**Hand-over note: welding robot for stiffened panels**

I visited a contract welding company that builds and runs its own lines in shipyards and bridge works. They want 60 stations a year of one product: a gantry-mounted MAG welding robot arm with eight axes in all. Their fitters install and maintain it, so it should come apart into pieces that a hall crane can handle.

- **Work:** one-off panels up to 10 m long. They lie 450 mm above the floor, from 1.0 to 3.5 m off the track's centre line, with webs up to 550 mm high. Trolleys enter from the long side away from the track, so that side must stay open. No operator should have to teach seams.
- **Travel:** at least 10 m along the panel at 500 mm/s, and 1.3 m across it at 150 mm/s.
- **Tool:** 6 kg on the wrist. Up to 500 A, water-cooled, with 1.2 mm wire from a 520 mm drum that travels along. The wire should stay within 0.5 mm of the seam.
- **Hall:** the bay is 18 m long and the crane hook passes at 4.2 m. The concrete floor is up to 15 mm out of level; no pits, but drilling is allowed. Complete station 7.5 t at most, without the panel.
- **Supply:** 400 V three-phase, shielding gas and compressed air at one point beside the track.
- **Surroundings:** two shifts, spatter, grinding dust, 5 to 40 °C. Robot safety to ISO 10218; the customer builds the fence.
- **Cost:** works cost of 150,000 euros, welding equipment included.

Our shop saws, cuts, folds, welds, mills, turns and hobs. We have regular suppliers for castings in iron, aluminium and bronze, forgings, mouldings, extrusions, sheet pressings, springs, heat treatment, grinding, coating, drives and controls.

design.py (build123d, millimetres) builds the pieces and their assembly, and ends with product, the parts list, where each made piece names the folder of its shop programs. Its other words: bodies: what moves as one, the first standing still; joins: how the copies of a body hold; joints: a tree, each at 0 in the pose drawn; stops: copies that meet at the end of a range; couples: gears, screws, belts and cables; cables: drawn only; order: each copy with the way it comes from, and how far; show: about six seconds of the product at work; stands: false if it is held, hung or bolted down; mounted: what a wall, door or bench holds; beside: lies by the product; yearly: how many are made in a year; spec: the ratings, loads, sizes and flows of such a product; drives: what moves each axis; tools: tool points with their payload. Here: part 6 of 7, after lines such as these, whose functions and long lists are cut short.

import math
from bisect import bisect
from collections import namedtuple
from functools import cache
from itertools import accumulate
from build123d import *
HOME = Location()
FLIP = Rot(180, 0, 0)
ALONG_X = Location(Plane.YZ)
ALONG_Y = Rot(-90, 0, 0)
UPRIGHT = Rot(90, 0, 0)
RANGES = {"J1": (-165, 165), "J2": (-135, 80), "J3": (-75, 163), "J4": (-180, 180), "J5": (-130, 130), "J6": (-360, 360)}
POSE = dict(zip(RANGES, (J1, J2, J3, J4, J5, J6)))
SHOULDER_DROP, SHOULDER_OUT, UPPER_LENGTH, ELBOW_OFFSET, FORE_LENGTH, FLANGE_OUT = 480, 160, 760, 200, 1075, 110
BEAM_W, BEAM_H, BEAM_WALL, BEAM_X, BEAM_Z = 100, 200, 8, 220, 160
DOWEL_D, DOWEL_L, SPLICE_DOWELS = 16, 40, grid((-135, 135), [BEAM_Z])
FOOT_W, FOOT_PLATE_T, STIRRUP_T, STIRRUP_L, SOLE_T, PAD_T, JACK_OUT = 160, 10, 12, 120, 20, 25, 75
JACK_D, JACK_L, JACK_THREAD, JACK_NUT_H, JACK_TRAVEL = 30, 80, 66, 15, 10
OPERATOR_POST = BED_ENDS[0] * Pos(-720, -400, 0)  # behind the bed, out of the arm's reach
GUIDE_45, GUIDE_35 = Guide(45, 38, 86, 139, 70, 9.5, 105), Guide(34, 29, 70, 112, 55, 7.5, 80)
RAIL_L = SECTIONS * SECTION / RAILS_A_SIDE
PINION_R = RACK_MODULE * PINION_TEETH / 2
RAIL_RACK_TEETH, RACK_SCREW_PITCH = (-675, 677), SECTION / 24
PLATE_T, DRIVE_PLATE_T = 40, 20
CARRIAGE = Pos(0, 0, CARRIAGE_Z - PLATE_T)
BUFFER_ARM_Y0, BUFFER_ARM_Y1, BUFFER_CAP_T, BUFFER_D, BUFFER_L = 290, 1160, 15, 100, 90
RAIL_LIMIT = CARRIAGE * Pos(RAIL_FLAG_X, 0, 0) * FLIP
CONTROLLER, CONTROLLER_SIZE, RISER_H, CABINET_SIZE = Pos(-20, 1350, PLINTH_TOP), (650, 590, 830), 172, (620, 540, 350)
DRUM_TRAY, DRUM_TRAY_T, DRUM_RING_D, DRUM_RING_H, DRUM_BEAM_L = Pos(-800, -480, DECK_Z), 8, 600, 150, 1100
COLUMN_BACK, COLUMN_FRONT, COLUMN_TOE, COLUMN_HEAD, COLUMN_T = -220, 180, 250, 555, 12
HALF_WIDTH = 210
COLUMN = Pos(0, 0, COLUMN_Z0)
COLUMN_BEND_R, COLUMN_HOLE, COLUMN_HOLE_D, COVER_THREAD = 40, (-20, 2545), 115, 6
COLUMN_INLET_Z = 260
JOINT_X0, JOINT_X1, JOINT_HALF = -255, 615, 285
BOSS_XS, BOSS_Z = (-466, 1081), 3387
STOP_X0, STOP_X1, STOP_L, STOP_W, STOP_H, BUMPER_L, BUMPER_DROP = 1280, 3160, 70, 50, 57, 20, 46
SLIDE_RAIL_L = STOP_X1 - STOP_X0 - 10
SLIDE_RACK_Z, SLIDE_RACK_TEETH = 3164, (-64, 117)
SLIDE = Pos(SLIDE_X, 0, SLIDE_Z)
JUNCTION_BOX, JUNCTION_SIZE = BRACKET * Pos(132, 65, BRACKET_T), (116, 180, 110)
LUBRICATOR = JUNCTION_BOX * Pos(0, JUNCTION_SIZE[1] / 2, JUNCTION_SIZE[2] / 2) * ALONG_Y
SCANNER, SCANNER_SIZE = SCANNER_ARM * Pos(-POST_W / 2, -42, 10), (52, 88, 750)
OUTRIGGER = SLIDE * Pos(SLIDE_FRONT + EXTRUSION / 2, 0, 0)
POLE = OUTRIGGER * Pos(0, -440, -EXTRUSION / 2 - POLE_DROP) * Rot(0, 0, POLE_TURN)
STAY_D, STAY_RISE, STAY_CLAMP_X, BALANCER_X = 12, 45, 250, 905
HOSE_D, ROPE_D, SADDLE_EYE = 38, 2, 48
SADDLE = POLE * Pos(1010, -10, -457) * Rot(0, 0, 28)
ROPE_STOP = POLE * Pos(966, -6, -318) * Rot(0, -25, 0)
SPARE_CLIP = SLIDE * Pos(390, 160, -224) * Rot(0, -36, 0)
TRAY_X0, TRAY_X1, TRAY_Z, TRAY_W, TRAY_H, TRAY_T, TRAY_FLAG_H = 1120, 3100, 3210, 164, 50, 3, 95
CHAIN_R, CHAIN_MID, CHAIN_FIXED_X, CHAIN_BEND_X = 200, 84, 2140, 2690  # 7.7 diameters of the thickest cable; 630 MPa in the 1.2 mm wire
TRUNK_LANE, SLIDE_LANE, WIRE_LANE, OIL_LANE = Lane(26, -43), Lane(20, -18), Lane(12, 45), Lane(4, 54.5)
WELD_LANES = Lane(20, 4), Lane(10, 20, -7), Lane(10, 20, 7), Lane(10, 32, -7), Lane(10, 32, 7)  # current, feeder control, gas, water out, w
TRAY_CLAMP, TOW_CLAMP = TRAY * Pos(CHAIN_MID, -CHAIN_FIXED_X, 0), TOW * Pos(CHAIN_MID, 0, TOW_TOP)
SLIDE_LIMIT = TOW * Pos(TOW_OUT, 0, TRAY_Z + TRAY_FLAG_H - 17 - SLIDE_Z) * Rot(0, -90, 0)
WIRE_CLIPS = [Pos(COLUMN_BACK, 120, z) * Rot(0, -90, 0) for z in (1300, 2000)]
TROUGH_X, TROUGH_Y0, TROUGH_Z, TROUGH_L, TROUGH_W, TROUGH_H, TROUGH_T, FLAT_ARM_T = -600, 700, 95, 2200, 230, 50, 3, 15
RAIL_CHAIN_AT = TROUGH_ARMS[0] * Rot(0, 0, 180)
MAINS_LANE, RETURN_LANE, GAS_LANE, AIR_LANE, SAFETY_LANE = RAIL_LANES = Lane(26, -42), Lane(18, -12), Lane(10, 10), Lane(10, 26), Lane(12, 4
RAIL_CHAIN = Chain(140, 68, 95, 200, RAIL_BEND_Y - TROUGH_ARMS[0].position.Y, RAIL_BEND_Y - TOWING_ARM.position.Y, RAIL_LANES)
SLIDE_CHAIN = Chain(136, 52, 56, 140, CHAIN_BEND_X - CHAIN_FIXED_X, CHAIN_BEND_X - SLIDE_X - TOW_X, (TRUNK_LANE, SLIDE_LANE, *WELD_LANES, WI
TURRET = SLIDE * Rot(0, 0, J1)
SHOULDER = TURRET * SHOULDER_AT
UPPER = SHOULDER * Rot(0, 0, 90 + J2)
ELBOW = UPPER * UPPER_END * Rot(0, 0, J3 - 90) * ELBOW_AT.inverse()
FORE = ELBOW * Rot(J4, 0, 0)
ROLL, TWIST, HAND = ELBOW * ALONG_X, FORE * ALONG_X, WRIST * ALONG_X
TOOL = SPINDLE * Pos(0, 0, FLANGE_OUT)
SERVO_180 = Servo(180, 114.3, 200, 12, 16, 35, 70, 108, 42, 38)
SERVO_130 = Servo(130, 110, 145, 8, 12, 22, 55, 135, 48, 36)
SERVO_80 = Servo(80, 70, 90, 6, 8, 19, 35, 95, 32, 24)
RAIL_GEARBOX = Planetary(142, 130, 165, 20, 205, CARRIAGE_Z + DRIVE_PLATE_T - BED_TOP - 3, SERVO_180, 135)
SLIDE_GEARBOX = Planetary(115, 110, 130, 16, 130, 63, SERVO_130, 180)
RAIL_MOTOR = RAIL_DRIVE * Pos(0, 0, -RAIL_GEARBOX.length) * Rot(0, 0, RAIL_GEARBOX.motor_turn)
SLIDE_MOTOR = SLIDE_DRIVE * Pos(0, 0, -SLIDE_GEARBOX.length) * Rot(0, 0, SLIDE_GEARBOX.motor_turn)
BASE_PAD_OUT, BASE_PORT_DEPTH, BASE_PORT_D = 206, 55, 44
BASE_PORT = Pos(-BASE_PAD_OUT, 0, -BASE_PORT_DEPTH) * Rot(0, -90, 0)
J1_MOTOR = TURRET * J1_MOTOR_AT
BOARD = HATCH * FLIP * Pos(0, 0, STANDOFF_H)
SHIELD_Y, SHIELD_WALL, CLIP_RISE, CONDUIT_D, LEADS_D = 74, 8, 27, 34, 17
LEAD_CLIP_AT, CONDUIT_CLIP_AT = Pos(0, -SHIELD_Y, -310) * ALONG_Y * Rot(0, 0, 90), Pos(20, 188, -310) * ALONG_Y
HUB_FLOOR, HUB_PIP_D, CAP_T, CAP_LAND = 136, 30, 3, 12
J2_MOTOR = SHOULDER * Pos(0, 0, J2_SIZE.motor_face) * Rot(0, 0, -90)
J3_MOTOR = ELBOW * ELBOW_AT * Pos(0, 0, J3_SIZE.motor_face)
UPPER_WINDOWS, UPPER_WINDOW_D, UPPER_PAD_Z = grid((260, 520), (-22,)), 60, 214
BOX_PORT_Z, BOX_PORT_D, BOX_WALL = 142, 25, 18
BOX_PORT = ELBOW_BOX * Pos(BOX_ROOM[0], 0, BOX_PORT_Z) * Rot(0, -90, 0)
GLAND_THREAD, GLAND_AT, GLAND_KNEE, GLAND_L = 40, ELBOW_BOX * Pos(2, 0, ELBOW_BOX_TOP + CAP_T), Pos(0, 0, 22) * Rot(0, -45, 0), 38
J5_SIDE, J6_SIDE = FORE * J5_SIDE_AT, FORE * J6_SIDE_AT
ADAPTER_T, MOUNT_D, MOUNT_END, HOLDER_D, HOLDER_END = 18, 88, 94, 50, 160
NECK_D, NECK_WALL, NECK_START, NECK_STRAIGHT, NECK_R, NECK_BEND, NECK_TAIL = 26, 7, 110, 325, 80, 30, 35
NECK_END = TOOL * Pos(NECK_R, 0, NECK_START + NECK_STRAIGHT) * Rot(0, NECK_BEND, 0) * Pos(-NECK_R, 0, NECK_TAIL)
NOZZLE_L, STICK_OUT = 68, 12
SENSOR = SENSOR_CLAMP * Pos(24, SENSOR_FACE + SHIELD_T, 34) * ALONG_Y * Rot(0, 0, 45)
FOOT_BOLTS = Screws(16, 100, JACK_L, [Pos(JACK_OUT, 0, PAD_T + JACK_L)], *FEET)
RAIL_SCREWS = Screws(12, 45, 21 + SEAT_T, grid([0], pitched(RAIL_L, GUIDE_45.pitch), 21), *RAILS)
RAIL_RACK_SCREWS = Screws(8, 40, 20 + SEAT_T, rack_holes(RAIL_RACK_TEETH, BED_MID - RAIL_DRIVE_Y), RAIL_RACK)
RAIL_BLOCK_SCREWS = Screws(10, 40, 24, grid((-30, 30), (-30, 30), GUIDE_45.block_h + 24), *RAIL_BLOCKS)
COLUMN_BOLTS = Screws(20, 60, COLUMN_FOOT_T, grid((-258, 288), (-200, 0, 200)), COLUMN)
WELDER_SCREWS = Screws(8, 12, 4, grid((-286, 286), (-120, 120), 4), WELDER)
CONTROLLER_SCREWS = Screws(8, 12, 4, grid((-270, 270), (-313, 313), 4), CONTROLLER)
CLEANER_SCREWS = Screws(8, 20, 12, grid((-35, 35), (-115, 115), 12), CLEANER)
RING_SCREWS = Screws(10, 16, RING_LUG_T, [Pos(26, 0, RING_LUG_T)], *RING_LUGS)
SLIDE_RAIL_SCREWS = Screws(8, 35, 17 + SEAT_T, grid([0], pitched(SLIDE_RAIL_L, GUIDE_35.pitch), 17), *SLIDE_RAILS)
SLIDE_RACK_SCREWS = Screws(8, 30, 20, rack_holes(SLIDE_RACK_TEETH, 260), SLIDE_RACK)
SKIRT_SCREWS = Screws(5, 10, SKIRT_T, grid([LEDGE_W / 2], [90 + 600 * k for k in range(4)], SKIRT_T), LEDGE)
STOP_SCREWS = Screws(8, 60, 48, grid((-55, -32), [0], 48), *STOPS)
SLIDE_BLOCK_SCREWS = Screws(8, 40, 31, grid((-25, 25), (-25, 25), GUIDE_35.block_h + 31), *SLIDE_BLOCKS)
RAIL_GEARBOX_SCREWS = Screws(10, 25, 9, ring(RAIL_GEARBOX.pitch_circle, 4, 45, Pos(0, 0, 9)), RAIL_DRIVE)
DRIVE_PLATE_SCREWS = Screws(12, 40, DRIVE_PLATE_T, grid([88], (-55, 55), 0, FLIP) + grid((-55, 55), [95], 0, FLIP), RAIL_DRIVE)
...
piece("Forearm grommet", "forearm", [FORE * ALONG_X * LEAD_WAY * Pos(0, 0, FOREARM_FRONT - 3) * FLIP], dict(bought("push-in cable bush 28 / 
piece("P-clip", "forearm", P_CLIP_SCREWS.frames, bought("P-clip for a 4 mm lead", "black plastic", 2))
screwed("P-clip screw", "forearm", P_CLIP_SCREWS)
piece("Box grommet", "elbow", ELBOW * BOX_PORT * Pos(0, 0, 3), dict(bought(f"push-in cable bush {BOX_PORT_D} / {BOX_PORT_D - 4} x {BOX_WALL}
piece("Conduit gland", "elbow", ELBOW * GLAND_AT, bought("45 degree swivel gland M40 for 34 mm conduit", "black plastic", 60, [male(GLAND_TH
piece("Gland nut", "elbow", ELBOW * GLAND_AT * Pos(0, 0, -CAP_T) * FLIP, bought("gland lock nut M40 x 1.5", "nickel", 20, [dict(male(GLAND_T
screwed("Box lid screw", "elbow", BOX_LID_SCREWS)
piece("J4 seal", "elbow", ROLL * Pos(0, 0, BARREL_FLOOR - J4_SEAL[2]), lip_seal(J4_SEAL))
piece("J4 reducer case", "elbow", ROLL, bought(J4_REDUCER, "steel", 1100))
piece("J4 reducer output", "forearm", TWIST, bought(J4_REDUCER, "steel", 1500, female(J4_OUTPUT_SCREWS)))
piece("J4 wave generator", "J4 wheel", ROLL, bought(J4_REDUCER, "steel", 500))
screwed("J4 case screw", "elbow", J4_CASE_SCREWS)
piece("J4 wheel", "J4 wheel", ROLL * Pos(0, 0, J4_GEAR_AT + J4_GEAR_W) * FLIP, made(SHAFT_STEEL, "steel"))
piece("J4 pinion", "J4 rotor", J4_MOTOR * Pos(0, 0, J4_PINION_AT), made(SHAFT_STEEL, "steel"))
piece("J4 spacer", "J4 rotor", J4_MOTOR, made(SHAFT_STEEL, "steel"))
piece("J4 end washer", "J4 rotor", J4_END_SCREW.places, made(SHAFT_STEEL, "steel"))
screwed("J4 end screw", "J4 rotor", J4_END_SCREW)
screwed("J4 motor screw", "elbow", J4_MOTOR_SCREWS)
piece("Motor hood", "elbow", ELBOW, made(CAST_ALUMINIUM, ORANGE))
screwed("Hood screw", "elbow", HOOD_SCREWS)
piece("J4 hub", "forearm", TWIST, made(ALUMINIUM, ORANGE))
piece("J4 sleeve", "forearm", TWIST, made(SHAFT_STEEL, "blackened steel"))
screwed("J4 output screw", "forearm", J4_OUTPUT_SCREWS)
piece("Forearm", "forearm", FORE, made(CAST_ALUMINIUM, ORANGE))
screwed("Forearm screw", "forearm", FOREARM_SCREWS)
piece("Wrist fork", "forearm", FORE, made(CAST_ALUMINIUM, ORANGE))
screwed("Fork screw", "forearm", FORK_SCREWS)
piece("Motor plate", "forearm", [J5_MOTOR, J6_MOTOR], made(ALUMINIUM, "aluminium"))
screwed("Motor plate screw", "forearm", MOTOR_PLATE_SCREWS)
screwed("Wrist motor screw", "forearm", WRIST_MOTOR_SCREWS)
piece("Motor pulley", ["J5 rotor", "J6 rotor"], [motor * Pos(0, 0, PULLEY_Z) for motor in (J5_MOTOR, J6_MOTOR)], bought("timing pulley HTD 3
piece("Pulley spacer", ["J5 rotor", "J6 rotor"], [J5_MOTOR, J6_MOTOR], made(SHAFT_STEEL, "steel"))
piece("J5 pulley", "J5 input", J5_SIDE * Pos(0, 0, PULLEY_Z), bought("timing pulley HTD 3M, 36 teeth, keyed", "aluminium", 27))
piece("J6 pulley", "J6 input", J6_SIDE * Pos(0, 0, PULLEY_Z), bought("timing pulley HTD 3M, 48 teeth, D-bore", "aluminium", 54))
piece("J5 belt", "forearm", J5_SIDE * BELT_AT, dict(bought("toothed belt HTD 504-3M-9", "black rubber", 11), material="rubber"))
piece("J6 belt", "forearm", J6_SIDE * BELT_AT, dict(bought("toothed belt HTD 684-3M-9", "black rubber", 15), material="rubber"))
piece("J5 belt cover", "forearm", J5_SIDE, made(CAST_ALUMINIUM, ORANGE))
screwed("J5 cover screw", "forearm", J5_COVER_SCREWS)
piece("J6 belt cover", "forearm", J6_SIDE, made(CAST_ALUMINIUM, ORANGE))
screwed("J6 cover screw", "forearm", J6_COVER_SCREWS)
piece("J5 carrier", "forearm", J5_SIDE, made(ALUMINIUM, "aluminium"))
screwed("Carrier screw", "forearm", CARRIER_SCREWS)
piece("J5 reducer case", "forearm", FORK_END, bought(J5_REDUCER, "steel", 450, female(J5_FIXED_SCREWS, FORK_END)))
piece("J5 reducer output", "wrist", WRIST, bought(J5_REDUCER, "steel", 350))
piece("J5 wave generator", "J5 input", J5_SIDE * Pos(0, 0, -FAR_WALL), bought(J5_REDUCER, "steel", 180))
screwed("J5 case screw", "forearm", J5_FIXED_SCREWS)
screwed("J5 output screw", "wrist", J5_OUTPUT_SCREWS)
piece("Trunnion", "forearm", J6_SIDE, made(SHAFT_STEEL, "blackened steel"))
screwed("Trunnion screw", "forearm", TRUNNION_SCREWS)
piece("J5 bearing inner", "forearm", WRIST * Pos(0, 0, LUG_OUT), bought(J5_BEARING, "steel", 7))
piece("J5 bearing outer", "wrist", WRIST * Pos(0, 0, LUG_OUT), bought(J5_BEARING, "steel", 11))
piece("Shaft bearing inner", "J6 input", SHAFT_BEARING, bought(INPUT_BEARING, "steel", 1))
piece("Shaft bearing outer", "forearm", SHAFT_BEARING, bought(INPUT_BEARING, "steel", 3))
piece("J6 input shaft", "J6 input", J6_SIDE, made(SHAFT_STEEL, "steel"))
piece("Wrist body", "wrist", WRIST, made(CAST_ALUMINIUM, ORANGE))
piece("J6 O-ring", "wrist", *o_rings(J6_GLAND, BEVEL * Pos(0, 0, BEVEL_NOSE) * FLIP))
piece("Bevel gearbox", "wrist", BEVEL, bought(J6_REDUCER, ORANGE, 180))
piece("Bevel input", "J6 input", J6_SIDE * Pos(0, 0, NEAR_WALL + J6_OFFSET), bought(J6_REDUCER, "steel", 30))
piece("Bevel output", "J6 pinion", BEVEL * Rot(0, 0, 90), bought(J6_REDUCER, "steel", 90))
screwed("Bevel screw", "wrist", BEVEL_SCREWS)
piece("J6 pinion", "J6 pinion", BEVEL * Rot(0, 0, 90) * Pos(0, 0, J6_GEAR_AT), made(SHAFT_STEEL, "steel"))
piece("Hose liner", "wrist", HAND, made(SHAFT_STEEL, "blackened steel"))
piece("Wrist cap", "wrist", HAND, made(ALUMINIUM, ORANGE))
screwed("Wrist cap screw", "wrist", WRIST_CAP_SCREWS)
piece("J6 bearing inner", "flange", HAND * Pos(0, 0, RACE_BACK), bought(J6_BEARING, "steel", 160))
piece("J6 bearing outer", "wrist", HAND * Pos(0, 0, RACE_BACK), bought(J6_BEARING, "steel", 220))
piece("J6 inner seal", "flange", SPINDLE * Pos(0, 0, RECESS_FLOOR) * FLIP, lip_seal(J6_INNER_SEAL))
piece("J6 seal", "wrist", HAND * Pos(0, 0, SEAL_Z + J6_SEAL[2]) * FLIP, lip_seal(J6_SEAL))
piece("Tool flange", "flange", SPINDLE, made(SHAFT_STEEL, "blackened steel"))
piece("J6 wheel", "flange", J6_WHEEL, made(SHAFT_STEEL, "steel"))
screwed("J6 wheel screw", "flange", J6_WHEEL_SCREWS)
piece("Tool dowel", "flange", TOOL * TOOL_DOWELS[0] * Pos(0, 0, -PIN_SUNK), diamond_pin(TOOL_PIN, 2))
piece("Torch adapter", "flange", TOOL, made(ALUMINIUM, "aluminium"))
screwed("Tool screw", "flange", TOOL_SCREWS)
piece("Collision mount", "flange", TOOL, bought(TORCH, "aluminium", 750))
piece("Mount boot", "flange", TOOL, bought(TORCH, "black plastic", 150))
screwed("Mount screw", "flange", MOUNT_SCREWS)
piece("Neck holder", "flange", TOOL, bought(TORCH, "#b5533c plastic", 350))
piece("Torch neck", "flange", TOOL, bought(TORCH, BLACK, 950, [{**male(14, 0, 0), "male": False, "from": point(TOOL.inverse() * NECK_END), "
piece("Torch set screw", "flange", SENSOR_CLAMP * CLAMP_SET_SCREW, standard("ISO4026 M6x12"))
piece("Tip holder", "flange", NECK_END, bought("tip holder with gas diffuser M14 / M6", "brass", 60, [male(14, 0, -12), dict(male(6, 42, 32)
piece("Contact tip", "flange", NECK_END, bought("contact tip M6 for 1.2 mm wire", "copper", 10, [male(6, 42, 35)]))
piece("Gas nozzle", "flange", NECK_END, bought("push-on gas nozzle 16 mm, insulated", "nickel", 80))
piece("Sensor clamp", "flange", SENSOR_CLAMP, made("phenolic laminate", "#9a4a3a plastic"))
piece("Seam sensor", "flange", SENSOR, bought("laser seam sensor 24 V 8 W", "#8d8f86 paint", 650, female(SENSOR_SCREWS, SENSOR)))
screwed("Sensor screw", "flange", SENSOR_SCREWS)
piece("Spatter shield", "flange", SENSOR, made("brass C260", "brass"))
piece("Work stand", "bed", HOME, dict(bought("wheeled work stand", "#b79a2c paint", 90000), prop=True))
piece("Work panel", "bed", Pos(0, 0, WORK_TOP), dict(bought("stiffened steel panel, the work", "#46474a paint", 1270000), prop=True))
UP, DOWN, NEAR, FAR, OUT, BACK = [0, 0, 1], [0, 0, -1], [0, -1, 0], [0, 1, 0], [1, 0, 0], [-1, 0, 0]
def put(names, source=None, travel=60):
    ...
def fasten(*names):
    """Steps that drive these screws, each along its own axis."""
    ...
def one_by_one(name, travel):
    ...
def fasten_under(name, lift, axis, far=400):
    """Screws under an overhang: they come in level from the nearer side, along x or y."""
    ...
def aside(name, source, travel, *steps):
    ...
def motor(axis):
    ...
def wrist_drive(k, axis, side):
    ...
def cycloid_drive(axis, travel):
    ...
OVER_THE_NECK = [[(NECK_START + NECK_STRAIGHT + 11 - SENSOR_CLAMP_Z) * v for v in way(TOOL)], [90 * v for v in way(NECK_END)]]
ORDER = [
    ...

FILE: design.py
    *aside("shoulder", DOWN, 100, put("Turret"), put(copies("Grease screw")[:2], DOWN, 260), put(["J1 seal", "J1 O-ring"], UP, 80), put(["Lead clip", "Harness clip-3"], SHOULDER, 20), *fasten("Lead clip screw", "Conduit clip screw"),
           *aside("J1 gearing", UP, 80, put(["J1 reducer case", "J1 reducer shaft", "J1 reducer input"]), put("J1 wheel", DOWN), *fasten("J1 wheel screw"),
                  put(["J1 bearing inner", "J1 bearing outer"], DOWN)), put("Stop pin-1", UP),
           *fasten("J1 case screw"), put("Arm base", UP, 80), *fasten("J1 output screw"), put("J1 sleeve", UP, 250), *fasten("J1 sleeve screw"),
           put("Harness clip-2", UP, 100), put("Base connector", BACK), *fasten("Base clip screw", "Connector screw", "Grease outlet", "Grease relief")),
    *fasten_under("Base bolt", 50, FAR), *aside("hatch", FAR, 60, put("Board hatch"), *fasten("Standoff"), put("Encoder board", NEAR), *fasten("Board screw")), *fasten("Hatch screw"),
    put("Large pilot O-ring-1", DOWN, 200), *aside("J1 drive", DOWN, 420, put(motor("J1")), put("J1 spacer", UP), put("J1 pinion", UP), put("J1 end washer", UP), *fasten("J1 end screw")), *fasten("J1 motor screw"),
    put("J2 O-ring", SHOULDER, 220), put(["J2 reducer case", "J2 reducer output"], SHOULDER, 220), put("Large pilot O-ring-2", SHOULDER * FLIP, 220),
    *cycloid_drive("J2", 260), *fasten("J2 case screw", "J2 motor screw"),
    *aside("upper arm", SHOULDER, 90, put("Upper arm"), put(["Stop pin-2", "Stop pin-3"], SHOULDER * FLIP)), *fasten("J2 output screw"),
    *aside("elbow", SHOULDER * FLIP, 100, put("Elbow housing"), put("J3 O-ring", SHOULDER), put(["J3 reducer case", "J3 reducer output"], SHOULDER, 130), *fasten("J3 case screw"),
           put("J3 pilot O-ring", SHOULDER * FLIP), *cycloid_drive("J3", 140), *fasten("J3 motor screw"), put(["J4 seal", "J4 O-ring"], ROLL, 140), put("J4 pilot O-ring", ROLL * FLIP),
           *aside("J4 gearing", ROLL, 130, put(["J4 reducer case", "J4 reducer output", "J4 wave generator"]), put("J4 wheel", ROLL * FLIP)), *fasten("J4 case screw"),
           *aside("J4 output", ROLL, 150, put("J4 hub"), put("J4 sleeve", ROLL, 150)), *fasten("J4 output screw"),
           *aside("J4 drive", ROLL * FLIP, 60, put(motor("J4")), put("J4 spacer", ROLL), put("J4 pinion", ROLL), put("J4 end washer", ROLL), *fasten("J4 end screw")),
           *fasten("J4 motor screw"), put("Motor hood", ROLL * FLIP, 140), *fasten("Hood screw"), put("Hood grommet", SHOULDER, 30)),
    *fasten("J3 output screw"), put(["Shoulder cap", "Elbow cap", "Core cover"], SHOULDER), put("Harness clip-1", SHOULDER),
    *fasten("Shoulder cap screw", "Elbow cap screw", "Core cover screw", "Clip screw"),
    put("Forearm", ROLL), *fasten("Forearm screw"), put("Forearm grommet", ROLL * FLIP, 30), put("Wrist fork", ROLL), *fasten("Fork screw"),
    *one_by_one("Earth lug", 120), *one_by_one("Earth screw", 120), *one_by_one("P-clip", 120), *fasten("P-clip screw"),

    *aside("box lid", SHOULDER, 60, put("Box lid"), put("Conduit gland", SHOULDER), put("Gland nut", SHOULDER * FLIP)), put("Box grommet", ROLL * FLIP, 30), *fasten("Box lid screw"),
    *aside("wrist", ROLL, 150, put("Wrist body"), put(["J5 bearing inner", "J5 bearing outer"], J6_SIDE), put("Hose liner", HAND), put("J6 O-ring", HAND * FLIP, 80),
           *aside("bevel stage", HAND * FLIP, 130, put(["Bevel gearbox", "Bevel input", "Bevel output"]), put("J6 pinion", HAND)), *fasten("Bevel screw"),
           *aside("spindle", HAND, 60, put("Tool flange"), put(["J6 bearing inner", "J6 bearing outer"], HAND * FLIP), put("J6 wheel", HAND * FLIP), *fasten("J6 wheel screw")),
           put("Wrist cap", HAND), *fasten("Wrist cap screw"), put(["J6 seal", "J6 inner seal"], HAND)),
    *one_by_one("Grease screw", 30)[2:], *fasten("Grease nipple"),  # with thread sealant
    put("Trunnion", J6_SIDE), put(["J5 reducer case", "J5 reducer output", "J5 wave generator"], J5_SIDE), *fasten("Trunnion screw", "J5 output screw"),
    put("J5 carrier", J5_SIDE), *fasten("J5 case screw", "Carrier screw"),
    put(["Shaft bearing inner", "Shaft bearing outer"], J6_SIDE), put("J6 input shaft", J6_SIDE), put("J6 pulley", J6_SIDE), put("J5 pulley", J5_SIDE),
    *wrist_drive(0, "J5", J5_SIDE), *wrist_drive(1, "J6", J6_SIDE),
    {**put(["J5 belt", "J6 belt"]), "in_place": "wound"},  # slipped over the pulleys while the motor plates are loose
    *fasten("Motor plate screw"), put("J5 belt cover", J5_SIDE), put("J6 belt cover", J6_SIDE), *fasten("J5 cover screw", "J6 cover screw"),
    put("Tool dowel", TOOL), put("Torch adapter", TOOL), *fasten("Tool screw"), put(["Collision mount", "Mount boot", "Neck holder", "Torch neck"], TOOL), *fasten("Mount screw"),
    {"group": "seam sensor", "steps": [put("Seam sensor"), put("Spatter shield", SENSOR * FLIP), put("Sensor clamp", SENSOR * FLIP), *fasten("Sensor screw")]},
    {**put("@seam sensor"), "path": OVER_THE_NECK}, *fasten("Torch set screw"), put("Tip holder", NECK_END), put("Contact tip", NECK_END), put("Gas nozzle", NECK_END, 80),
    put(["Lubricator", "Oil tank"], UP), *fasten("Lubricator screw"), *aside("scanner bracket", NEAR, 60, put("Scanner post"), put("Scanner flange-1", NEAR)), put("Post screw", NEAR, 90),
    *aside("scanner arm", NEAR, 60, put("Scanner flange-2"), put("Scanner arm", NEAR)), *fasten("Scanner flange screw", "Scanner flange nut"),
    put(["Scanner", "Scanner laser", "Scanner lamp"], BACK), put("Scanner screw", OUT, 90),
    *aside("outrigger", OUT, 60, put("Pivot plate"), put("Pole pivot", DOWN), *fasten("Pivot screw"), put("Outrigger", UP), *fasten("Pivot plate screw"),
           put("Feeder pad", OUT), put("Wire feeder", OUT), *fasten("Feeder screw")), *fasten("Outrigger screw"),
    put(["Hose pole", "Pole stay"], POLE * ALONG_X, 130), put("Stay clamp", POLE * ALONG_X, 720), *one_by_one("Pole set screw", 30), put("Balancer", DOWN), put("Rope stop", DOWN),
    put(["Torch cleaner", "Cleaner hood", "Wire cutter", "Oil bottle"], UP), *fasten_under("Cleaner screw", 25, OUT, 120),
    put(["Controller", "Cabinet riser", "Drive cabinet", "Door handle", "Stop button"], UP), *fasten("Controller screw"), put(["Welder", "Welder panel"], UP), *fasten_under("Welder screw", 20, OUT),
    put("Work stand", OUT, 500), put("Work panel", UP)]


# ================================================================ Joints and drives
def hinge(name, on, moves, frame, sense=1):
    joint = {"name": name, "type": "hinge", "on": on, "moves": moves, "at": point(frame), "axis": way(frame)}
    return {**joint, "range": [end - POSE[name] for end in RANGES[name]]} if name in RANGES else joint


def shaft(name, on, frame):
    return hinge(name, on, name, frame)


def geared(follows, driver, ratio, first, second, **more):
    return {"follows": follows, "drive": driver, "ratio": ratio, "between": [copies(first)[0], copies(second)[0]], **more}


def drive(joint, axis, rated, peak, speed, **more):
    return {"joint": joint, "by": [f"{axis} stator-1", f"{axis} rotor-1"], "rated": rated, "peak": peak, "speed": speed, "brake": True, **more}


def arm(*angles):
    return dict(zip(RANGES, angles))


DEGREES_A_MM = math.degrees(1 / PINION_R)


# ================================================================ Cables
def run(on, frame, *spots):
    return [(on, point(frame, *spot)) for spot in spots]


def cable(d, *runs, finish="black rubber"):
    """A cable through these points, tangent at each to the arc through it and its neighbours."""
    bodies, spots = zip(*[spot for part in runs for spot in part])
    steps = [Vector(b) - Vector(a) for a, b in zip(spots, spots[1:])]
    ways = [steps[0], *[a / a.length ** 2 + b / b.length ** 2 for a, b in zip(steps, steps[1:])], steps[-1]]
    return {"d": d, "finish": finish, "through": [[on, spot, [round(v, 3) for v in w.normalized()]] for on, spot, w in zip(bodies, spots, ways)]}


def into_plug(on, at, servo, k):
    return run(on, at * plug_places(servo)[k], (72, 0, 19), (60, 0, 19))


def coil(on, frame, rx, ry, turns, rise):
    return run(on, frame, *[(rx * math.sin(k * math.pi / 3), ry * math.cos(k * math.pi / 3), rise * k / 6) for k in range(6 * turns + 1)])


def through_chain(chain, at, lane, fixed, towed):
    """In at the fixed end's clamp, round the bend, and out at the towed end's clamp."""
    spots = lambda on, angle, *alongs: run(on, at * chain_bend(chain, angle), *[(lane.across, along, lane.up) for along in alongs])
    bend = [spot for angle in range(0, 181, 45) for spot in spots(towed, angle, 0)]
    return spots(fixed, 0, chain.lower + 40, chain.lower - 40) + spots(towed, 0, 10) + bend + spots(towed, 180, -10, 40 - chain.upper, -30 - chain.upper, -40 - chain.upper)


def to_the_carriage(lane):
    """From the floor into the trough, and through the rail's chain."""
    x = TROUGH_X - lane.across
    return run("bed", HOME, (x, 300, lane.d / 2), (x, 330, lane.d / 2), (x, TROUGH_Y0 - 20, TROUGH_Z + 25)) + through_chain(RAIL_CHAIN, RAIL_CHAIN_AT, lane, "bed", "carriage")


def to_the_column(x, y):
    """Beside the deck; x and y are the line's place in the bundle."""
    return run("carriage", COLUMN * Pos(0, 0, COLUMN_INLET_Z + x), (y - 470, 560, 10), (y - 470, 190, 0))


def to_the_boom(x, y):
    """Into the column's back, and out of its far hole."""
    hole_x, hole_z = COLUMN_HOLE
    return run("carriage", COLUMN, (-300, y, COLUMN_INLET_Z + x), (-190, y, COLUMN_INLET_Z + x), *[(hole_x - x, y, z) for z in (460, 500, 2290, 2330)],
               (hole_x - x, 170, hole_z - y), (hole_x - x, 240, hole_z - y), (160 - x, 400, 2680 - y))


def to_the_slide(lane):
    """Along the tray, and through the slide's chain."""
    side, low = HALF_WIDTH + CHAIN_MID + lane.across, TRAY_Z + SLIDE_CHAIN.height / 2 + lane.up
    return run("carriage", HOME, (620, side + 20, low), (TRAY_X0 - 20, side, low), (TRAY_X0, side, low)) + through_chain(SLIDE_CHAIN, TRAY_CLAMP, lane, "carriage", "slide")


def supply(lane, x, y):
    return to_the_column(x, y) + to_the_boom(x, y) + to_the_slide(lane)


def from_the_box(angle, r=6.5):
    """From the conduit's end in the elbow's box, out through the bush in its back."""
    x, y, _ = point(Rot(0, 0, angle), r)
    return run("elbow", ELBOW * GLAND_AT, (-x, y, -12)) + run("elbow", ELBOW * BOX_PORT, (x, y, -2), (x, y, BOX_WALL + 4))


def spiral(on, arc, r, turns):
    """Wound round an arc."""
    count = 4 * turns
    return [(on, point(Plane(arc @ (k / count), arc.normal(), arc % (k / count)).location * Rot(0, 0, 90 * k), r)) for k in range(count + 1)]


def from_lug(on, at):
    return run(on, at, (30, 0, 4.5), (45, 0, 5))


def through_lead_clip(x, y):
    return run("turret", TURRET * LEAD_CLIP_AT, (-14, -x, CLIP_RISE + y), (14, -x, CLIP_RISE + y))


EARTH = "#9db83a plastic"
CONTROLLER_BACK = CONTROLLER.position.X - CONTROLLER_SIZE[0] / 2
HARNESS_Z = UPPER_PAD_Z + CAP_T + CLIP_RISE
# From the turret's clip, round the J2 axis, to the clip on the upper arm: 1,020 long and free, so that its radius stays over 120 through all of J2
SHOULDER_LOOP = run("turret", TURRET * CONDUIT_CLIP_AT, (-25, 0, CLIP_RISE), (25, 0, CLIP_RISE)) + run("turret", TURRET, (105, 215, -312), (185, 212, -338), (255, 208, -410), (268, 208, -520))
# From the upper arm's clip, round the J3 axis, into the gland: 680 long, where clip and gland are 190 to 500 apart; its radius stays over 105
ELBOW_LOOP = (run("upper arm", UPPER, (535, -22, HARNESS_Z), (661, 10, 253)) + run("elbow", ELBOW, (-22, -196, 307), (3, -76, 348), (122, -30, 320))
              + run("elbow", ELBOW * GLAND_AT * GLAND_KNEE, (0, 0, GLAND_L), (0, 0, GLAND_L - 25)))
HOSE_GUARD = Edge.make_three_point_arc((3435, -220, 1975), (3270, -220, 1920), (3040, -225, 1955))
CABLES = [
    # mains with earth, from the hall to the controller
    cable(MAINS_LANE.d, to_the_carriage(MAINS_LANE), run("carriage", HOME, (-575, 985, 650), (-600, 1110, 770), (-590, 1340, 790), (-450, 1480, 800), (CONTROLLER_BACK, 1480, 800))),
    # rail motor: power with brake, and encoder
    *[cable(d, run("carriage", HOME, (CONTROLLER_BACK, 1120 + 30 * k, 760), (-400, 1120 + 30 * k, 760), (-520 - 20 * k, 950, 700), (-560 - 20 * k, 100, 620), (-380, -260 - 20 * k, 560),
                   (-100, -300 - 20 * k, 540)), into_plug("carriage", RAIL_MOTOR, SERVO_180, k)) for k, d in enumerate((12, 8))],
    # the arm's trunk, to the connector on its base
    cable(TRUNK_LANE.d, run("carriage", HOME, (CONTROLLER_BACK, 1240, 860), (-385, 1240, 860), (-490, 1100, 830)), supply(TRUNK_LANE, 20, -18),
          run("slide", SLIDE, (-235, 295, 580), (-315, 420, 450), (-315, 440, 220), (-315, 395, 55), (-321, 250, -30)), run("slide", SLIDE * BASE_PORT * TRUNK_GLAND, (0, 0, 40), (0, 0, 0))),
    # slide motor, scanner and lubricator, to the junction box
    cable(SLIDE_LANE.d, run("carriage", HOME, (CONTROLLER_BACK, 1240, 920), (-385, 1240, 920), (-465, 1100, 880)), supply(SLIDE_LANE, 20, 18),
          run("slide", SLIDE, (-215, 315, 582), (-280, 420, 460), (-275, 440, 220), (-250, 385, 80), (-236, 260, 26), (-230, 0, 22), (-230, -230, 15), (-160, -320, -20), (20, -330, -110),
              (110, -330, -90), (132, -330, -25))),
    # welding current, feeder control, gas, and the torch's water out and back, from the power source to the feeder
    *[cable(lane.d, run("carriage", HOME, (-215, 800 - y, 780 + x), (-330, 800 - y, 780 + x)), supply(lane, x, y),
            run("slide", SLIDE * Pos(0, lane.across, -lane.up), (-190 + lane.across, 345, 580), (-205 + lane.across, 470, 470), (-70, 550, 290 + lane.across), (120, 556, 135), (280, 556, 100), (321, 556, 100)))
      for lane, (x, y) in zip(WELD_LANES, ((-20, 12), (-14, -28), (-14, -14), (-28, -10), (-28, -24)))],
    *[cable(d, run("slide", JUNCTION_BOX, (-30, -90, 85 - 55 * k), (-30, -110, 85 - 55 * k), (-75, -165, 190 + 30 * k)), into_plug("slide", SLIDE_MOTOR, SERVO_130, k), finish=finish)
      for k, (d, finish) in enumerate(((10, "#8d4a45 plastic"), (7, "black rubber")))],
    cable(6, run("slide", SCANNER, (-26, 44, 420), (-26, 100, 420), (-26, 135, 385), (-10, 100, 335), (20, 86, 240), (12, 90, 40), (-12, 75, -30), (-12, 0, -40), (-10, -110, -40), (-8, -235, -40), (-20, -270, -40))),
    # inside the arm: J1 and J2 motors, the encoder back-up board, and the harness to the elbow
    *[cable(7, run("slide", SLIDE, (-BASE_PAD_OUT, y, -55), (-150, 0.7 * y, -60 + x), (-100, 0.7 * y, -60 + x), (-45, y, -48 + x), (x, y, -90), (x, y, -150)),
            run("turret", TURRET, (x, y - 4, -235)), through_lead_clip(*clipped), run("turret", TURRET, *path), into_plug("turret", at, SERVO_130, k))
      for at, k, x, y, clipped, path in ((J1_MOTOR, 0, -14, 12, (-3.5, 3.5), [(-18, -60, -385), (-70, -95, -425), (-170, -105, -415)]),
                                         (J1_MOTOR, 1, -14, 4, (-3.5, -3.5), [(-20, -75, -410), (-80, -110, -452), (-175, -115, -440)]),
                                         (J2_MOTOR, 0, -8, -12, (3.5, 3.5), [(15, -62, -372), (80, -130, -372), (195, -185, -362), (236, -182, -385)]),
                                         (J2_MOTOR, 1, 2, -16, (3.5, -3.5), [(10, -72, -378), (60, -200, -396), (205, -250, -396)]))],
    cable(6, run("slide", SLIDE, (-BASE_PAD_OUT, 8, -42), (-170, 14, -42), (-120, 50, -38), (-60, 100, -48)), run("slide", BOARD, (-45, 0, 40), (-45, 0, 13))),
    cable(18, run("slide", SLIDE, (-BASE_PAD_OUT, 0, -55), (-125, 0, -60), (-45, 0, -35), (6, 2, -90), (6, 2, -150)),
          run("turret", TURRET, (3, 4, -250), (0, 15, -330), (-21, 56, -385), (-83, 118, -403), (-102, 159, -380), (-71, 207, -325), (-15, 215, -310)), SHOULDER_LOOP[:1]),
    cable(CONDUIT_D, SHOULDER_LOOP, run("upper arm", UPPER, (60, -108, 232), (200, -26, HARNESS_Z), (260, -22, HARNESS_Z), (505, -22, HARNESS_Z)), ELBOW_LOOP),
    # from the elbow's box to the plugs of J3 to J6; the wrist's two leads have slack in the open forearm, to draw their motors
    *[cable(7, from_the_box(216 + 72 * k), run("elbow", ELBOW * Pos(8 * k, 0, 0), (160, -72, 128), (141, -103, 111), (132, -130, 104), (129, -152, 78), (129, -148, -30)),
            run("elbow", ELBOW, (115, -95 + 8 * k, -125 - 15 * k), (80, -95 + 12 * k, -150 - 5 * k)), into_plug("elbow", J3_MOTOR, SERVO_80, k)) for k in (0, 1)],
    cable(7, from_the_box(0), run("elbow", ELBOW, (125, -25, 135), (89, 0, 70), (88, 0, 32), (88, 0, 14), (72, 0, -28), (70, 0, -42))),

    *[cable(7, from_the_box(108 - 36 * s), run("elbow", ELBOW, (135, -20 + 5 * s, 122), (98, 5 * s, 70), (96, 5 * s, 40), (99, 5 * s, 16), (135, 5 * s, -4), (200, 5 * s, 0)),
            run("forearm", FORE, (360, 5 * s, 0), (430, -22, 4 * s), (530, 40, 20 + 4 * s), (660, 44, 4 * s - 4), (735, 44, 4 * s - 4), *end), run("forearm", *AT[f"{axis} motor plug"], (12, 0, 8)))
      for axis, s, end in (("J5", -1, [(758, 41, 2), (782, 40, 15), (815, 43, 14), (833, 55, -5), (843, 63, -23)]), ("J6", 1, [(759, 51, 6)]))],
    cable(8, coil("elbow", ELBOW * Pos(330, -180, 215) * ALONG_X, 62, 40, 2, 12)),
    # the torch hose: from the feeder, in a loop under the balancer, through its ribbed guard and down the hollow wrist
    cable(HOSE_D, run("slide", HOME, (3231, 480, 3100), (3290, 480, 3085), (3335, 440, 2850), (3325, 420, 2460), (3330, 350, 2230), (3537, 200, 2058), (3719, 0, 2114), (3775, -70, 2280)),
          run("slide", SADDLE, (0, 0, 0)), run("slide", HOME, (3600, -225, 2320), (3566, -220, 2139)),
          run("wrist", HOME, *[tuple(HOSE_GUARD @ (k / 6)) for k in range(7)], (2945, -230, 1950)), run("wrist", HAND, (0, 0, 10), (0, 0, 60), (0, 0, FLANGE_OUT + ADAPTER_T - 3))),
    cable(6, spiral("wrist", HOSE_GUARD, HOSE_D / 2 + 4, 32), finish="#8a8b8e plastic"),
    cable(ROPE_D, run("slide", POLE, (BALANCER_X, 0, -187)), run("slide", ROPE_STOP, (0, 0, 14), (0, 0, -14)), run("slide", SADDLE, (0, 0, SADDLE_EYE), (0, 0, SADDLE_EYE - 18)), finish="steel"),
    # seam sensor and collision switch: from the junction box, under the outrigger and along the hose
    *[cable(d, run("slide", JUNCTION_BOX, (35, -90, 60 + k), (40, -125, 55 + k)), run("slide", OUTRIGGER, (k - 10, -240, -52), (k, 0, -48), (k, 220, -50)),
            run("slide", Pos(0, 0, k), (2950, 300, 2880), (3280, 400, 2930), (3300, 400, 2460), (3560, -190, 2180)), run("wrist", Pos(0, 0, k), (3420, -188, 1945), (3200, -195, 1880)),
            run("flange", Pos(0, 0, k), (3075, -200, 1765), (3040, -200, 1630), (2950, -175, 1660)), run("flange", socket, (0, 0, 40), (0, 0, 0)))
      for d, k, socket in ((7, 0, SENSOR * Pos(-10, 56, 22) * ALONG_Y), (5, 8, TOOL * SWITCH_SOCKET))],
    # loose leads of the commissioning, a red and a black one; then the cabinets' links and the coiled network cable
    cable(10, run("carriage", HOME, (BOSS_XS[1], 225, BOSS_Z - 38), (1078, 225, 3270), (1075, 230, 3160), (1022, 250, 2611), (879, 250, 2012), (778, 250, 1406), (585, 280, 1039), (240, 400, 730), (100, 560, 760), (100, 630, 770)),
          finish="#a9584f plastic"),
    cable(6, run("carriage", HOME, (480, 220, 2960), (900, 230, 2745), (1400, 150, 2760)), run("slide", SLIDE, (-480, 10, -90), (-376, 10, -62))),
    *[cable(14, run("carriage", CABINET, (330, y, 35), (360, y, 35), (410, 0.5 * y, -70), (400, 0.1 * y, -260), (400, 0.1 * y, -780), (365, 0.3 * y, -850), (325, 0.3 * y, -855)))
      for y in range(-180, 240, 80)],
    cable(9, coil("carriage", CONTROLLER * Pos(334, -60, 450) * ALONG_X, 165, 256, 5, 12), finish="#62b04a plastic"),
    # mains to the power source, the return lead from the work, and the cleaner's lead
    cable(18, run("carriage", HOME, (CONTROLLER_BACK, 1130, 1100), (-385, 1120, 1090), (-400, 990, 1020), (-290, 900, 1040), (-215, 900, 1050))),
    cable(RETURN_LANE.d, run("bed", HOME, (1480, 850, WORK_TOP - WORK_T), (1450, 820, 200), (1200, 650, 12), (1150, 610, 9), (500, 170, 9), (-420, 150, 9)), to_the_carriage(RETURN_LANE),
          run("carriage", HOME, (-580, 930, 610), (-490, 885, 790), (-330, 880, 860), (-215, 880, 860))),
    cable(8, run("carriage", HOME, (CONTROLLER_BACK, 1090, 720), (-400, 1080, 720), (-470, 900, 560), (-440, 100, 560), (-300, -450, 560), (-130, -780, 660), (-45, -800, 690))),
    # the spare lead that leaves the arm's harness at the shoulder for the feeder
    cable(CONDUIT_D, SHOULDER_LOOP[4:5], run("slide", SPARE_CLIP, (-25, 0, 0), (45, 0, 0))),
    cable(16, run("slide", SPARE_CLIP, (45, 0, 0)), run("slide", HOME, (2975, 260, 2870), (3100, 360, 2905), (3130, 420, 3020))),
    # from the encoder board into the harness: the brakes' 24 V, and the encoders' back-up
    *[cable(d, run("slide", BOARD, (x, y, 12), (x, y, 35)), run("slide", SLIDE, (x + 30, 110, -45), (side + 5, 55, -42), (side, 18, -80), (side, 17, -150)),
            run("turret", TURRET, (side, 16, -250), (0, 15, -330))) for d, x, y, side in ((6, -26, 0, -3), (4, 43, -8, 4))],
    # the wire's conduit from the drum's place to the feeder, and the limit sensors' leads
    # The conduit has a roller liner (friction 0.05) and no bend tighter than the chain's: 8 N at the drum are 15 N at the feeder
    cable(WIRE_LANE.d, run("carriage", DRUM_TRAY, (210, 210, DRUM_TRAY_T + DRUM_RING_H + 6)), run("carriage", HOME, (-345, 8, 900)),
          *[run("carriage", clip, (-20, 0, CLIP_RISE), (20, 0, CLIP_RISE)) for clip in WIRE_CLIPS], run("carriage", HOME, (-235, 290, 2680), (60, 390, 3130)), to_the_slide(WIRE_LANE),
          run("slide", SLIDE, (-170, 339, 596), (-352, 360, 523), (-428, 410, 348), (-352, 459, 173), (-170, 480, 100), (-150, 480, 100), (321, 480, 100))),
    cable(4, run("slide", SLIDE_LIMIT, (-13, 0, 6), (-40, 0, 6), (-150, 0, 6), (-160, 0, 6)),
          run("slide", SLIDE, (-95, 360, 85), (-170, 290, 50), (-218, 215, 36), (-218, 195, 36), (-218, -240, 36), (-218, -258, 34), (-150, -300, -12), (100, -300, -50), (110, -300, -25))),
    cable(4, run("carriage", RAIL_LIMIT, (0, -20, 6), (0, -50, 4), (-100, -660, 4), (-200, -760, -20)), run("carriage", HOME, (-330, 950, 372), (-410, 1060, 520), (-385, 1105, 735), (CONTROLLER_BACK, 1105, 740))),
    # earth leads of 16 mm2: both ends of the bed to the hall, the carriage to the controller, and the slide to the trunk's earth core
    *[cable(7, from_lug("bed", lug), run("bed", lug, (130, 0, 20), (BEAM_Z - 4, 0, 80), (BEAM_Z - 4, 0, 200)), finish=EARTH) for lug in BED_EARTH.frames],
    cable(7, from_lug("carriage", *CARRIAGE_EARTH.frames), run("carriage", HOME, (-395, 1020, 705), (-375, 1070, 715), (CONTROLLER_BACK, 1072, 715)), finish=EARTH),
    cable(7, from_lug("slide", *SLIDE_EARTH.frames), run("slide", SLIDE, (-270, 170, -5), (-285, 80, -10), (-285, 40, -10)), finish=EARTH),
    # two more loose leads under the boom
    cable(5, run("carriage", HOME, (1225, 260, TRAY_Z - TRAY_T), (1255, 235, 3130), (1319, 150, 3055), (1376, 150, 2936), (1572, 150, 2862), (1758, 150, 2894)), run("slide", SLIDE, (-376, 25, -66))),
    cable(5, run("carriage", HOME, (JOINT_X1, 230, 3118), (894, 230, 3085), (1155, 230, 3087), (1480, 214, 3160))),
    # gas from the hall to the power source, air to the cleaner, and the lubricator's lines to the racks of slide and rail
    cable(GAS_LANE.d, to_the_carriage(GAS_LANE), run("carriage", HOME, (-610, 910, 610), (-520, 855, 860), (-330, 850, 960), (-215, 850, 960))),
    cable(AIR_LANE.d, to_the_carriage(AIR_LANE), run("carriage", HOME, (-560, 700, 540), (-460, 100, 575), (-320, -450, 580), (-150, -790, 700), (-45, -820, 730))),
    cable(4, run("slide", LUBRICATOR, (-40, 30, 20), (-70, 10, 25)), run("slide", SLIDE, (45, -262, 180), (45, -252, 150), (45, -252, 116), (38, -236, 105))),
    cable(OIL_LANE.d, run("carriage", CARRIAGE * RACK_OILER, (0, 0, -30), (0, 0, PLATE_T), (0, 0, PLATE_T + 20)), run("carriage", HOME, (70, -490, 525), (-100, -380, 560), (-370, -110, 660)),
          to_the_boom(-2, 0), to_the_slide(OIL_LANE), run("slide", SLIDE, (-150, 385, 560), (-135, 410, 200), (-150, 350, 70), (-218, 225, 46), (-218, 195, 44), (-218, -240, 44), (-200, -290, 90), (-60, -300, 190)),
          run("slide", LUBRICATOR, (-70, 20, 45), (-40, 20, 45))),
    # the operator's post to the controller, and the pendant to the post
    cable(SAFETY_LANE.d, run("bed", OPERATOR_POST, *[(JACK_OUT, y, z) for y, z in ((40, 110), (135, 70), (295, 6), (315, 6))]), to_the_carriage(SAFETY_LANE),
          run("carriage", HOME, (-650, 1010, 625), (-660, 1110, 720), (-650, 1400, 740), (-480, 1560, 740), (CONTROLLER_BACK, 1560, 740))),
    cable(8, run("bed", PENDANT, (-100, -95, 22), (-100, -135, 12)), coil("bed", OPERATOR_POST * DESK * Pos(0, -120, -230) * UPRIGHT, 170, 220, 13, 9), run("bed", OPERATOR_POST * DESK, (110, -160, 30), (120, -110, 40))),
    # earth leads of 4 mm2 across the arm's joints: to the turret, the elbow and the fork
    cable(4, run("slide", SLIDE, (-BASE_PAD_OUT, -8, -42), (-150, -6, -53), (-100, -6, -53), (-40, -14, -36), (14, -12, -90), (14, -12, -150)),
          run("turret", TURRET, (14, -12, -240), (32, -45, -272)), from_lug("turret", *TURRET_EARTH.frames)[::-1], finish=EARTH),
    cable(4, from_lug("elbow", *ELBOW_EARTH.frames), run("elbow", ELBOW, (274, -35, 110)), run("elbow", ELBOW * GLAND_AT, (0, 0, -12)), finish=EARTH),
    cable(4, from_the_box(0, 0), run("elbow", ELBOW, (140, -22, 115), (104, 0, 70), (102, 0, 40), (104, 0, 18), (138, 0, 3), (200, 0, 6)),
          run("forearm", FORE, (360, 0, 6), (480, 28, 10), (600, 38, 10), (670, 4, -6), (725, 0, -12)), from_lug("forearm", *FORK_EARTH.frames)[::-1], finish=EARTH),
    # the wire's liner in the neck, and the wire at the tip
    cable(4, run("flange", TOOL, (0, 0, ADAPTER_T - 3), (0, 0, NECK_START + NECK_STRAIGHT - 10), (0, 0, NECK_START + NECK_STRAIGHT)), run("flange", NECK_END, (0, 0, -NECK_TAIL), (0, 0, -20), (0, 0, 32)),
          finish="steel"),
    cable(1.2, run("flange", NECK_END, (0, 0, 50), (0, 0, NOZZLE_L + STICK_OUT)), finish="copper"),
    # the padded saddle and the strap by which the hose hangs on the balancer's rope, and the collar on the spare conduit's end
    cable(HOSE_D + 10, run("slide", SADDLE, (30, 0, -5), (-30, 0, -5)), finish="#c9b458 plastic"),
    cable(8, coil("slide", SADDLE * Pos(0, 0, 8) * ALONG_X, 30, SADDLE_EYE - 8, 1, 1), finish="#c9b458 plastic"),
    cable(2 * CONDUIT_D, run("slide", SPARE_CLIP, (-20, 0, 0), (20, 0, 0)), finish="black plastic")]

if __name__ == "__main__":
    assembly = Compound(children=[
        *[at * make_floor_pad() for at in AT["Floor pad"]],  # Floor pad
        *[at * make_foot_stirrup() for at in AT["Foot stirrup"]],  # Foot stirrup
        *[at * make_foot_plate() for at in AT["Foot plate"]],  # Foot plate
        *[at * make_foot_sole() for at in AT["Foot sole"]],  # Foot sole
        *[at * make_jack_screw() for at in AT["Jack screw"]],  # Jack screw
        *[at * make_nut(JACK_D, 46, JACK_NUT_H) for at in AT["Jack nut"]],  # Jack nut
        *[at * make_screw(FOOT_BOLTS.size, FOOT_BOLTS.length) for at in AT["Foot bolt"]],  # Foot bolt
        *[at * make_floor_anchor() for at in AT["Floor anchor"]],  # Floor anchor
        *[at * make_bed_beam() for at in AT["Bed beam"]],  # Bed beam
        *[at * make_bed_tie() for at in AT["Bed tie"]],  # Bed tie
        *[at * make_bed_end_plate() for at in AT["Bed end plate"]],  # Bed end plate
        *[at * make_bed_flange() for at in AT["Bed flange"]],  # Bed flange
        *[at * make_bed_seat() for at in AT["Bed seat"]],  # Bed seat
        *[at * make_bed_cover() for at in AT["Bed cover"]],  # Bed cover
        *[at * make_end_stop() for at in AT["End stop"]],  # End stop
        *[at * make_rail_flag() for at in AT["Rail flag"]],  # Rail flag
        *[at * make_bolt(70) for at in AT["Splice bolt"]],  # Splice bolt
        *[at * make_nut() for at in AT["Splice nut"]],  # Splice nut
        *[at * make_dowel(DOWEL_D, DOWEL_L) for at in AT["Splice dowel"]],  # Splice dowel
        *[at * make_trough_arm() for at in AT["Trough arm"]],  # Trough arm
        *[at * make_chain_trough() for at in AT["Chain trough"]],  # Chain trough
        *[at * make_screw(TROUGH_SCREWS.size, TROUGH_SCREWS.length) for at in AT["Trough screw"]],  # Trough screw
        *[at * make_chain_run(RAIL_CHAIN, False) for at in AT["Rail chain lower run"]],  # Rail chain lower run
        *[at * make_chain_run(RAIL_CHAIN, True) for at in AT["Rail chain upper run"]],  # Rail chain upper run
        *[at * make_screw(RAIL_CHAIN_SCREWS.size, RAIL_CHAIN_SCREWS.length) for at in AT["Rail chain screw"]],  # Rail chain screw
        *[at * make_towing_arm() for at in AT["Towing arm"]],  # Towing arm
        *[at * make_screw(TOWING_ARM_SCREWS.size, TOWING_ARM_SCREWS.length) for at in AT["Towing arm screw"]],  # Towing arm screw
        *[at * make_operator_post() for at in AT["Operator post"]],  # Operator post
        *[at * make_post_foot() for at in AT["Post foot"]],  # Post foot
        *[at * make_teach_pendant() for at in AT["Teach pendant"]],  # Teach pendant
        *[at * make_stop_button() for at in AT["Post stop button"]],  # Post stop button
        *[at * make_guide_rail(GUIDE_45, RAIL_L, RAIL_SCREWS) for at in AT["Floor guide"]],  # Floor guide
        *[at * make_screw(RAIL_SCREWS.size, RAIL_SCREWS.length) for at in AT["Floor guide screw"]],  # Floor guide screw
        *[at * make_rack(RAIL_RACK_TEETH, RAIL_RACK_SCREWS) for at in AT["Rail rack"]],  # Rail rack
        *[at * make_screw(RAIL_RACK_SCREWS.size, RAIL_RACK_SCREWS.length) for at in AT["Rail rack screw"]],  # Rail rack screw
        *[at * make_guide_block(GUIDE_45, RAIL_BLOCK_SCREWS) for at in AT["Carriage block"]],  # Carriage block
        *[at * make_carriage_plate() for at in AT["Carriage plate"]],  # Carriage plate
        *[at * make_screw(RAIL_BLOCK_SCREWS.size, RAIL_BLOCK_SCREWS.length) for at in AT["Carriage block screw"]],  # Carriage block screw
        *[at * make_buffer_arm() for at in AT["Buffer arm"]],  # Buffer arm
        *[at * make_buffer_cap() for at in AT["Buffer cap"]],  # Buffer cap
        *[at * make_buffer(BUFFER_D, BUFFER_L, 12) for at in AT["Rail buffer"]],  # Rail buffer
        *[at * make_deck_beam() for at in AT["Deck beam"]],  # Deck beam
        *[at * make_deck_plate() for at in AT["Deck plate"]],  # Deck plate
        *[at * make_deck_rim() for at in AT["Deck rim"]],  # Deck rim
        *[at * make_plinth() for at in AT["Plinth"]],  # Plinth
        *[at * make_drum_beam() for at in AT["Drum beam"]],  # Drum beam
        *[at * make_drum_tray() for at in AT["Drum tray"]],  # Drum tray
        *[at * make_drum_ring() for at in AT["Drum ring"]],  # Drum ring
        *[at * make_ring_lug() for at in AT["Ring lug"]],  # Ring lug
        *[at * make_screw(RING_SCREWS.size, RING_SCREWS.length) for at in AT["Ring screw"]],  # Ring screw
        *[at * make_cleaner_shelf() for at in AT["Cleaner shelf"]],  # Cleaner shelf
        *[at * make_drive_guard() for at in AT["Drive guard"]],  # Drive guard
        *[at * make_pinion_guard() for at in AT["Pinion guard"]],  # Pinion guard
        *[at * make_limit_sensor() for at in AT["Limit sensor"]],  # Limit sensor
        *[at * make_screw(RAIL_LIMIT_SCREWS.size, RAIL_LIMIT_SCREWS.length) for at in AT["Rail limit screw"]],  # Rail limit screw
        *[at * make_screw(SLIDE_LIMIT_SCREWS.size, SLIDE_LIMIT_SCREWS.length) for at in AT["Slide limit screw"]],  # Slide limit screw
        *[at * make_earth_lug() for at in AT["Earth lug"]],  # Earth lug
        *[at * make_screw(BED_EARTH.size, BED_EARTH.length) for at in AT["Earth screw"]],  # Earth screw
        *[at * make_gearbox(RAIL_GEARBOX, RAIL_GEARBOX_SCREWS) for at in AT["Rail gearbox"]],  # Rail gearbox
        *[at * make_gearbox_output(RAIL_GEARBOX) for at in AT["Rail gearbox carrier"]],  # Rail gearbox carrier
        *[at * make_gearbox_input(RAIL_GEARBOX) for at in AT["Rail gearbox sun"]],  # Rail gearbox sun
        *[at * make_screw(RAIL_GEARBOX_SCREWS.size, RAIL_GEARBOX_SCREWS.length) for at in AT["Rail gearbox screw"]],  # Rail gearbox screw
        *[at * make_drive_plate() for at in AT["Drive plate"]],  # Drive plate
        *[at * make_screw(DRIVE_PLATE_SCREWS.size, DRIVE_PLATE_SCREWS.length) for at in AT["Drive plate screw"]],  # Drive plate screw
        *[at * make_rack_pinion() for at in AT["Rack pinion"]],  # Rack pinion
        *[at * make_set_screw(8, 8) for at in AT["Hub set screw"]],  # Hub set screw
        *[at * make_stator(SERVO_180) for at in AT["Rail stator"]],  # Rail stator
        *[at * make_rotor(SERVO_180) for at in AT["Rail rotor"]],  # Rail rotor
        *[at * make_brake(SERVO_180) for at in AT["Rail brake"]],  # Rail brake
        *[at * make_encoder(SERVO_180) for at in AT["Rail encoder"]],  # Rail encoder
        *[at * make_motor_plug() for at in AT["Rail motor plug"]],  # Rail motor plug
        *[at * make_screw(RAIL_MOTOR_SCREWS.size, RAIL_MOTOR_SCREWS.length) for at in AT["Rail motor screw"]],  # Rail motor screw
        *[at * make_torch_cleaner() for at in AT["Torch cleaner"]],  # Torch cleaner
        *[at * make_cleaner_hood() for at in AT["Cleaner hood"]],  # Cleaner hood
        *[at * make_wire_cutter() for at in AT["Wire cutter"]],  # Wire cutter
        *[at * make_oil_bottle() for at in AT["Oil bottle"]],  # Oil bottle
        *[at * make_screw(CLEANER_SCREWS.size, CLEANER_SCREWS.length) for at in AT["Cleaner screw"]],  # Cleaner screw
        *[at * make_welder() for at in AT["Welder"]],  # Welder
        *[at * make_welder_panel() for at in AT["Welder panel"]],  # Welder panel
        *[at * make_screw(WELDER_SCREWS.size, WELDER_SCREWS.length) for at in AT["Welder screw"]],  # Welder screw
        *[at * make_controller() for at in AT["Controller"]],  # Controller
        *[at * make_cabinet_riser() for at in AT["Cabinet riser"]],  # Cabinet riser
        *[at * make_drive_cabinet() for at in AT["Drive cabinet"]],  # Drive cabinet
        *[at * make_door_handle() for at in AT["Door handle"]],  # Door handle
        *[at * make_stop_button() for at in AT["Stop button"]],  # Stop button
        *[at * make_screw(CONTROLLER_SCREWS.size, CONTROLLER_SCREWS.length) for at in AT["Controller screw"]],  # Controller screw
        *[at * make_column_foot() for at in AT["Column foot"]],  # Column foot
        *[at * make_column_side() for at in AT["Column side"]],  # Column side
        *[at * make_column_back() for at in AT["Column back"]],  # Column back
        *[at * make_column_front() for at in AT["Column front"]],  # Column front
        *[at * make_column_diaphragm() for at in AT["Column diaphragm"]],  # Column diaphragm
        *[at * make_joint_flange() for at in AT["Joint flange"]],  # Joint flange
        *[at * make_gusset() for at in AT["Gusset"]],  # Gusset
        *[at * make_grommet(COLUMN_HOLE_D, COLUMN_T) for at in AT["Column grommet"]],  # Column grommet
        *[at * make_bolt(COLUMN_BOLTS.length) for at in AT["Column bolt"]],  # Column bolt
        *[at * make_bolt(80) for at in AT["Boom bolt"]],  # Boom bolt
        *[at * make_nut() for at in AT["Boom nut"]],  # Boom nut
        *[at * make_dowel(DOWEL_D, DOWEL_L) for at in AT["Column dowel"]],  # Column dowel
        *[at * make_dowel(DOWEL_D, DOWEL_L) for at in AT["Boom dowel"]],  # Boom dowel
        *[at * make_clip(WIRE_LANE.d) for at in AT["Wire clip"]],  # Wire clip
        *[at * make_screw(WIRE_CLIP_SCREWS.size, WIRE_CLIP_SCREWS.length) for at in AT["Wire clip screw"]],  # Wire clip screw
        *[at * make_boom_floor() for at in AT["Boom floor"]],  # Boom floor
        *[at * make_boom_side() for at in AT["Boom side"]],  # Boom side
        *[at * make_nose_side() for at in AT["Nose side"]],  # Nose side
        *[at * make_boom_diaphragm() for at in AT["Boom diaphragm"]],  # Boom diaphragm
        *[at * make_boom_roof() for at in AT["Boom roof"]],  # Boom roof
        *[at * make_nose_roof() for at in AT["Nose roof"]],  # Nose roof
        *[at * make_tail_cap() for at in AT["Tail cap"]],  # Tail cap
        *[at * make_nose_cap() for at in AT["Nose cap"]],  # Nose cap
        *[at * make_lifting_boss() for at in AT["Lifting boss"]],  # Lifting boss
        *[at * make_guide_pad() for at in AT["Guide pad"]],  # Guide pad
        *[at * make_boom_seat() for at in AT["Boom seat"]],  # Boom seat
        *[at * make_rack_ledge() for at in AT["Rack ledge"]],  # Rack ledge
        *[at * make_cable_tray() for at in AT["Cable tray"]],  # Cable tray
        *[at * make_chain_run(SLIDE_CHAIN, False) for at in AT["Slide chain lower run"]],  # Slide chain lower run
        *[at * make_chain_run(SLIDE_CHAIN, True) for at in AT["Slide chain upper run"]],  # Slide chain upper run
        *[at * make_screw(TRAY_CLAMP_SCREWS.size, TRAY_CLAMP_SCREWS.length) for at in AT["Tray clamp screw"]],  # Tray clamp screw
        *[at * make_guide_rail(GUIDE_35, SLIDE_RAIL_L, SLIDE_RAIL_SCREWS) for at in AT["Boom guide"]],  # Boom guide
        *[at * make_screw(SLIDE_RAIL_SCREWS.size, SLIDE_RAIL_SCREWS.length) for at in AT["Boom guide screw"]],  # Boom guide screw
        *[at * make_rack(SLIDE_RACK_TEETH, SLIDE_RACK_SCREWS) for at in AT["Slide rack"]],  # Slide rack
        *[at * make_screw(SLIDE_RACK_SCREWS.size, SLIDE_RACK_SCREWS.length) for at in AT["Slide rack screw"]],  # Slide rack screw
        *[at * make_skirt() for at in AT["Skirt"]],  # Skirt
        *[at * make_screw(SKIRT_SCREWS.size, SKIRT_SCREWS.length) for at in AT["Skirt screw"]],  # Skirt screw
        *[at * make_stop_block() for at in AT["Stop block"]],  # Stop block
        *[at * make_screw(STOP_SCREWS.size, STOP_SCREWS.length) for at in AT["Stop screw"]],  # Stop screw
        *[at * make_buffer(20, BUMPER_L, 6) for at in AT["Slide buffer"]],  # Slide buffer
        *[at * make_guide_block(GUIDE_35, SLIDE_BLOCK_SCREWS) for at in AT["Slide block"]],  # Slide block
        *[at * make_slide_plate() for at in AT["Slide plate"]],  # Slide plate
        *[at * make_screw(SLIDE_BLOCK_SCREWS.size, SLIDE_BLOCK_SCREWS.length) for at in AT["Slide block screw"]],  # Slide block screw
        *[at * make_striker() for at in AT["Striker"]],  # Striker
        *[at * make_screw(STRIKER_SCREWS.size, STRIKER_SCREWS.length) for at in AT["Striker screw"]],  # Striker screw
        *[at * make_towing_bracket() for at in AT["Towing bracket"]],  # Towing bracket
        *[at * make_screw(TOW_SCREWS.size, TOW_SCREWS.length) for at in AT["Towing screw"]],  # Towing screw
        *[at * make_screw(TOW_CLAMP_SCREWS.size, TOW_CLAMP_SCREWS.length) for at in AT["Towing clamp screw"]],  # Towing clamp screw
        *[at * make_drive_bracket() for at in AT["Drive bracket"]],  # Drive bracket
        *[at * make_screw(BRACKET_SCREWS.size, BRACKET_SCREWS.length) for at in AT["Bracket screw"]],  # Bracket screw
        *[at * make_gearbox(SLIDE_GEARBOX, SLIDE_GEARBOX_SCREWS) for at in AT["Slide gearbox"]],  # Slide gearbox
        *[at * make_gearbox_output(SLIDE_GEARBOX) for at in AT["Slide gearbox carrier"]],  # Slide gearbox carrier
        *[at * make_gearbox_input(SLIDE_GEARBOX) for at in AT["Slide gearbox sun"]],  # Slide gearbox sun
        *[at * make_screw(SLIDE_GEARBOX_SCREWS.size, SLIDE_GEARBOX_SCREWS.length) for at in AT["Slide gearbox screw"]],  # Slide gearbox screw
        *[at * make_stator(SERVO_130) for at in AT["Slide stator"]],  # Slide stator
        *[at * make_rotor(SERVO_130) for at in AT["Slide rotor"]],  # Slide rotor
        *[at * make_brake(SERVO_130) for at in AT["Slide brake"]],  # Slide brake
        *[at * make_encoder(SERVO_130) for at in AT["Slide encoder"]],  # Slide encoder
        *[at * make_motor_plug() for at in AT["Slide motor plug"]],  # Slide motor plug
        *[at * make_screw(SLIDE_MOTOR_SCREWS.size, SLIDE_MOTOR_SCREWS.length) for at in AT["Slide motor screw"]],  # Slide motor screw
        *[at * make_junction_box() for at in AT["Junction box"]],  # Junction box
        *[at * make_screw(JUNCTION_SCREWS.size, JUNCTION_SCREWS.length) for at in AT["Junction screw"]],  # Junction screw
        *[at * make_lubricator() for at in AT["Lubricator"]],  # Lubricator
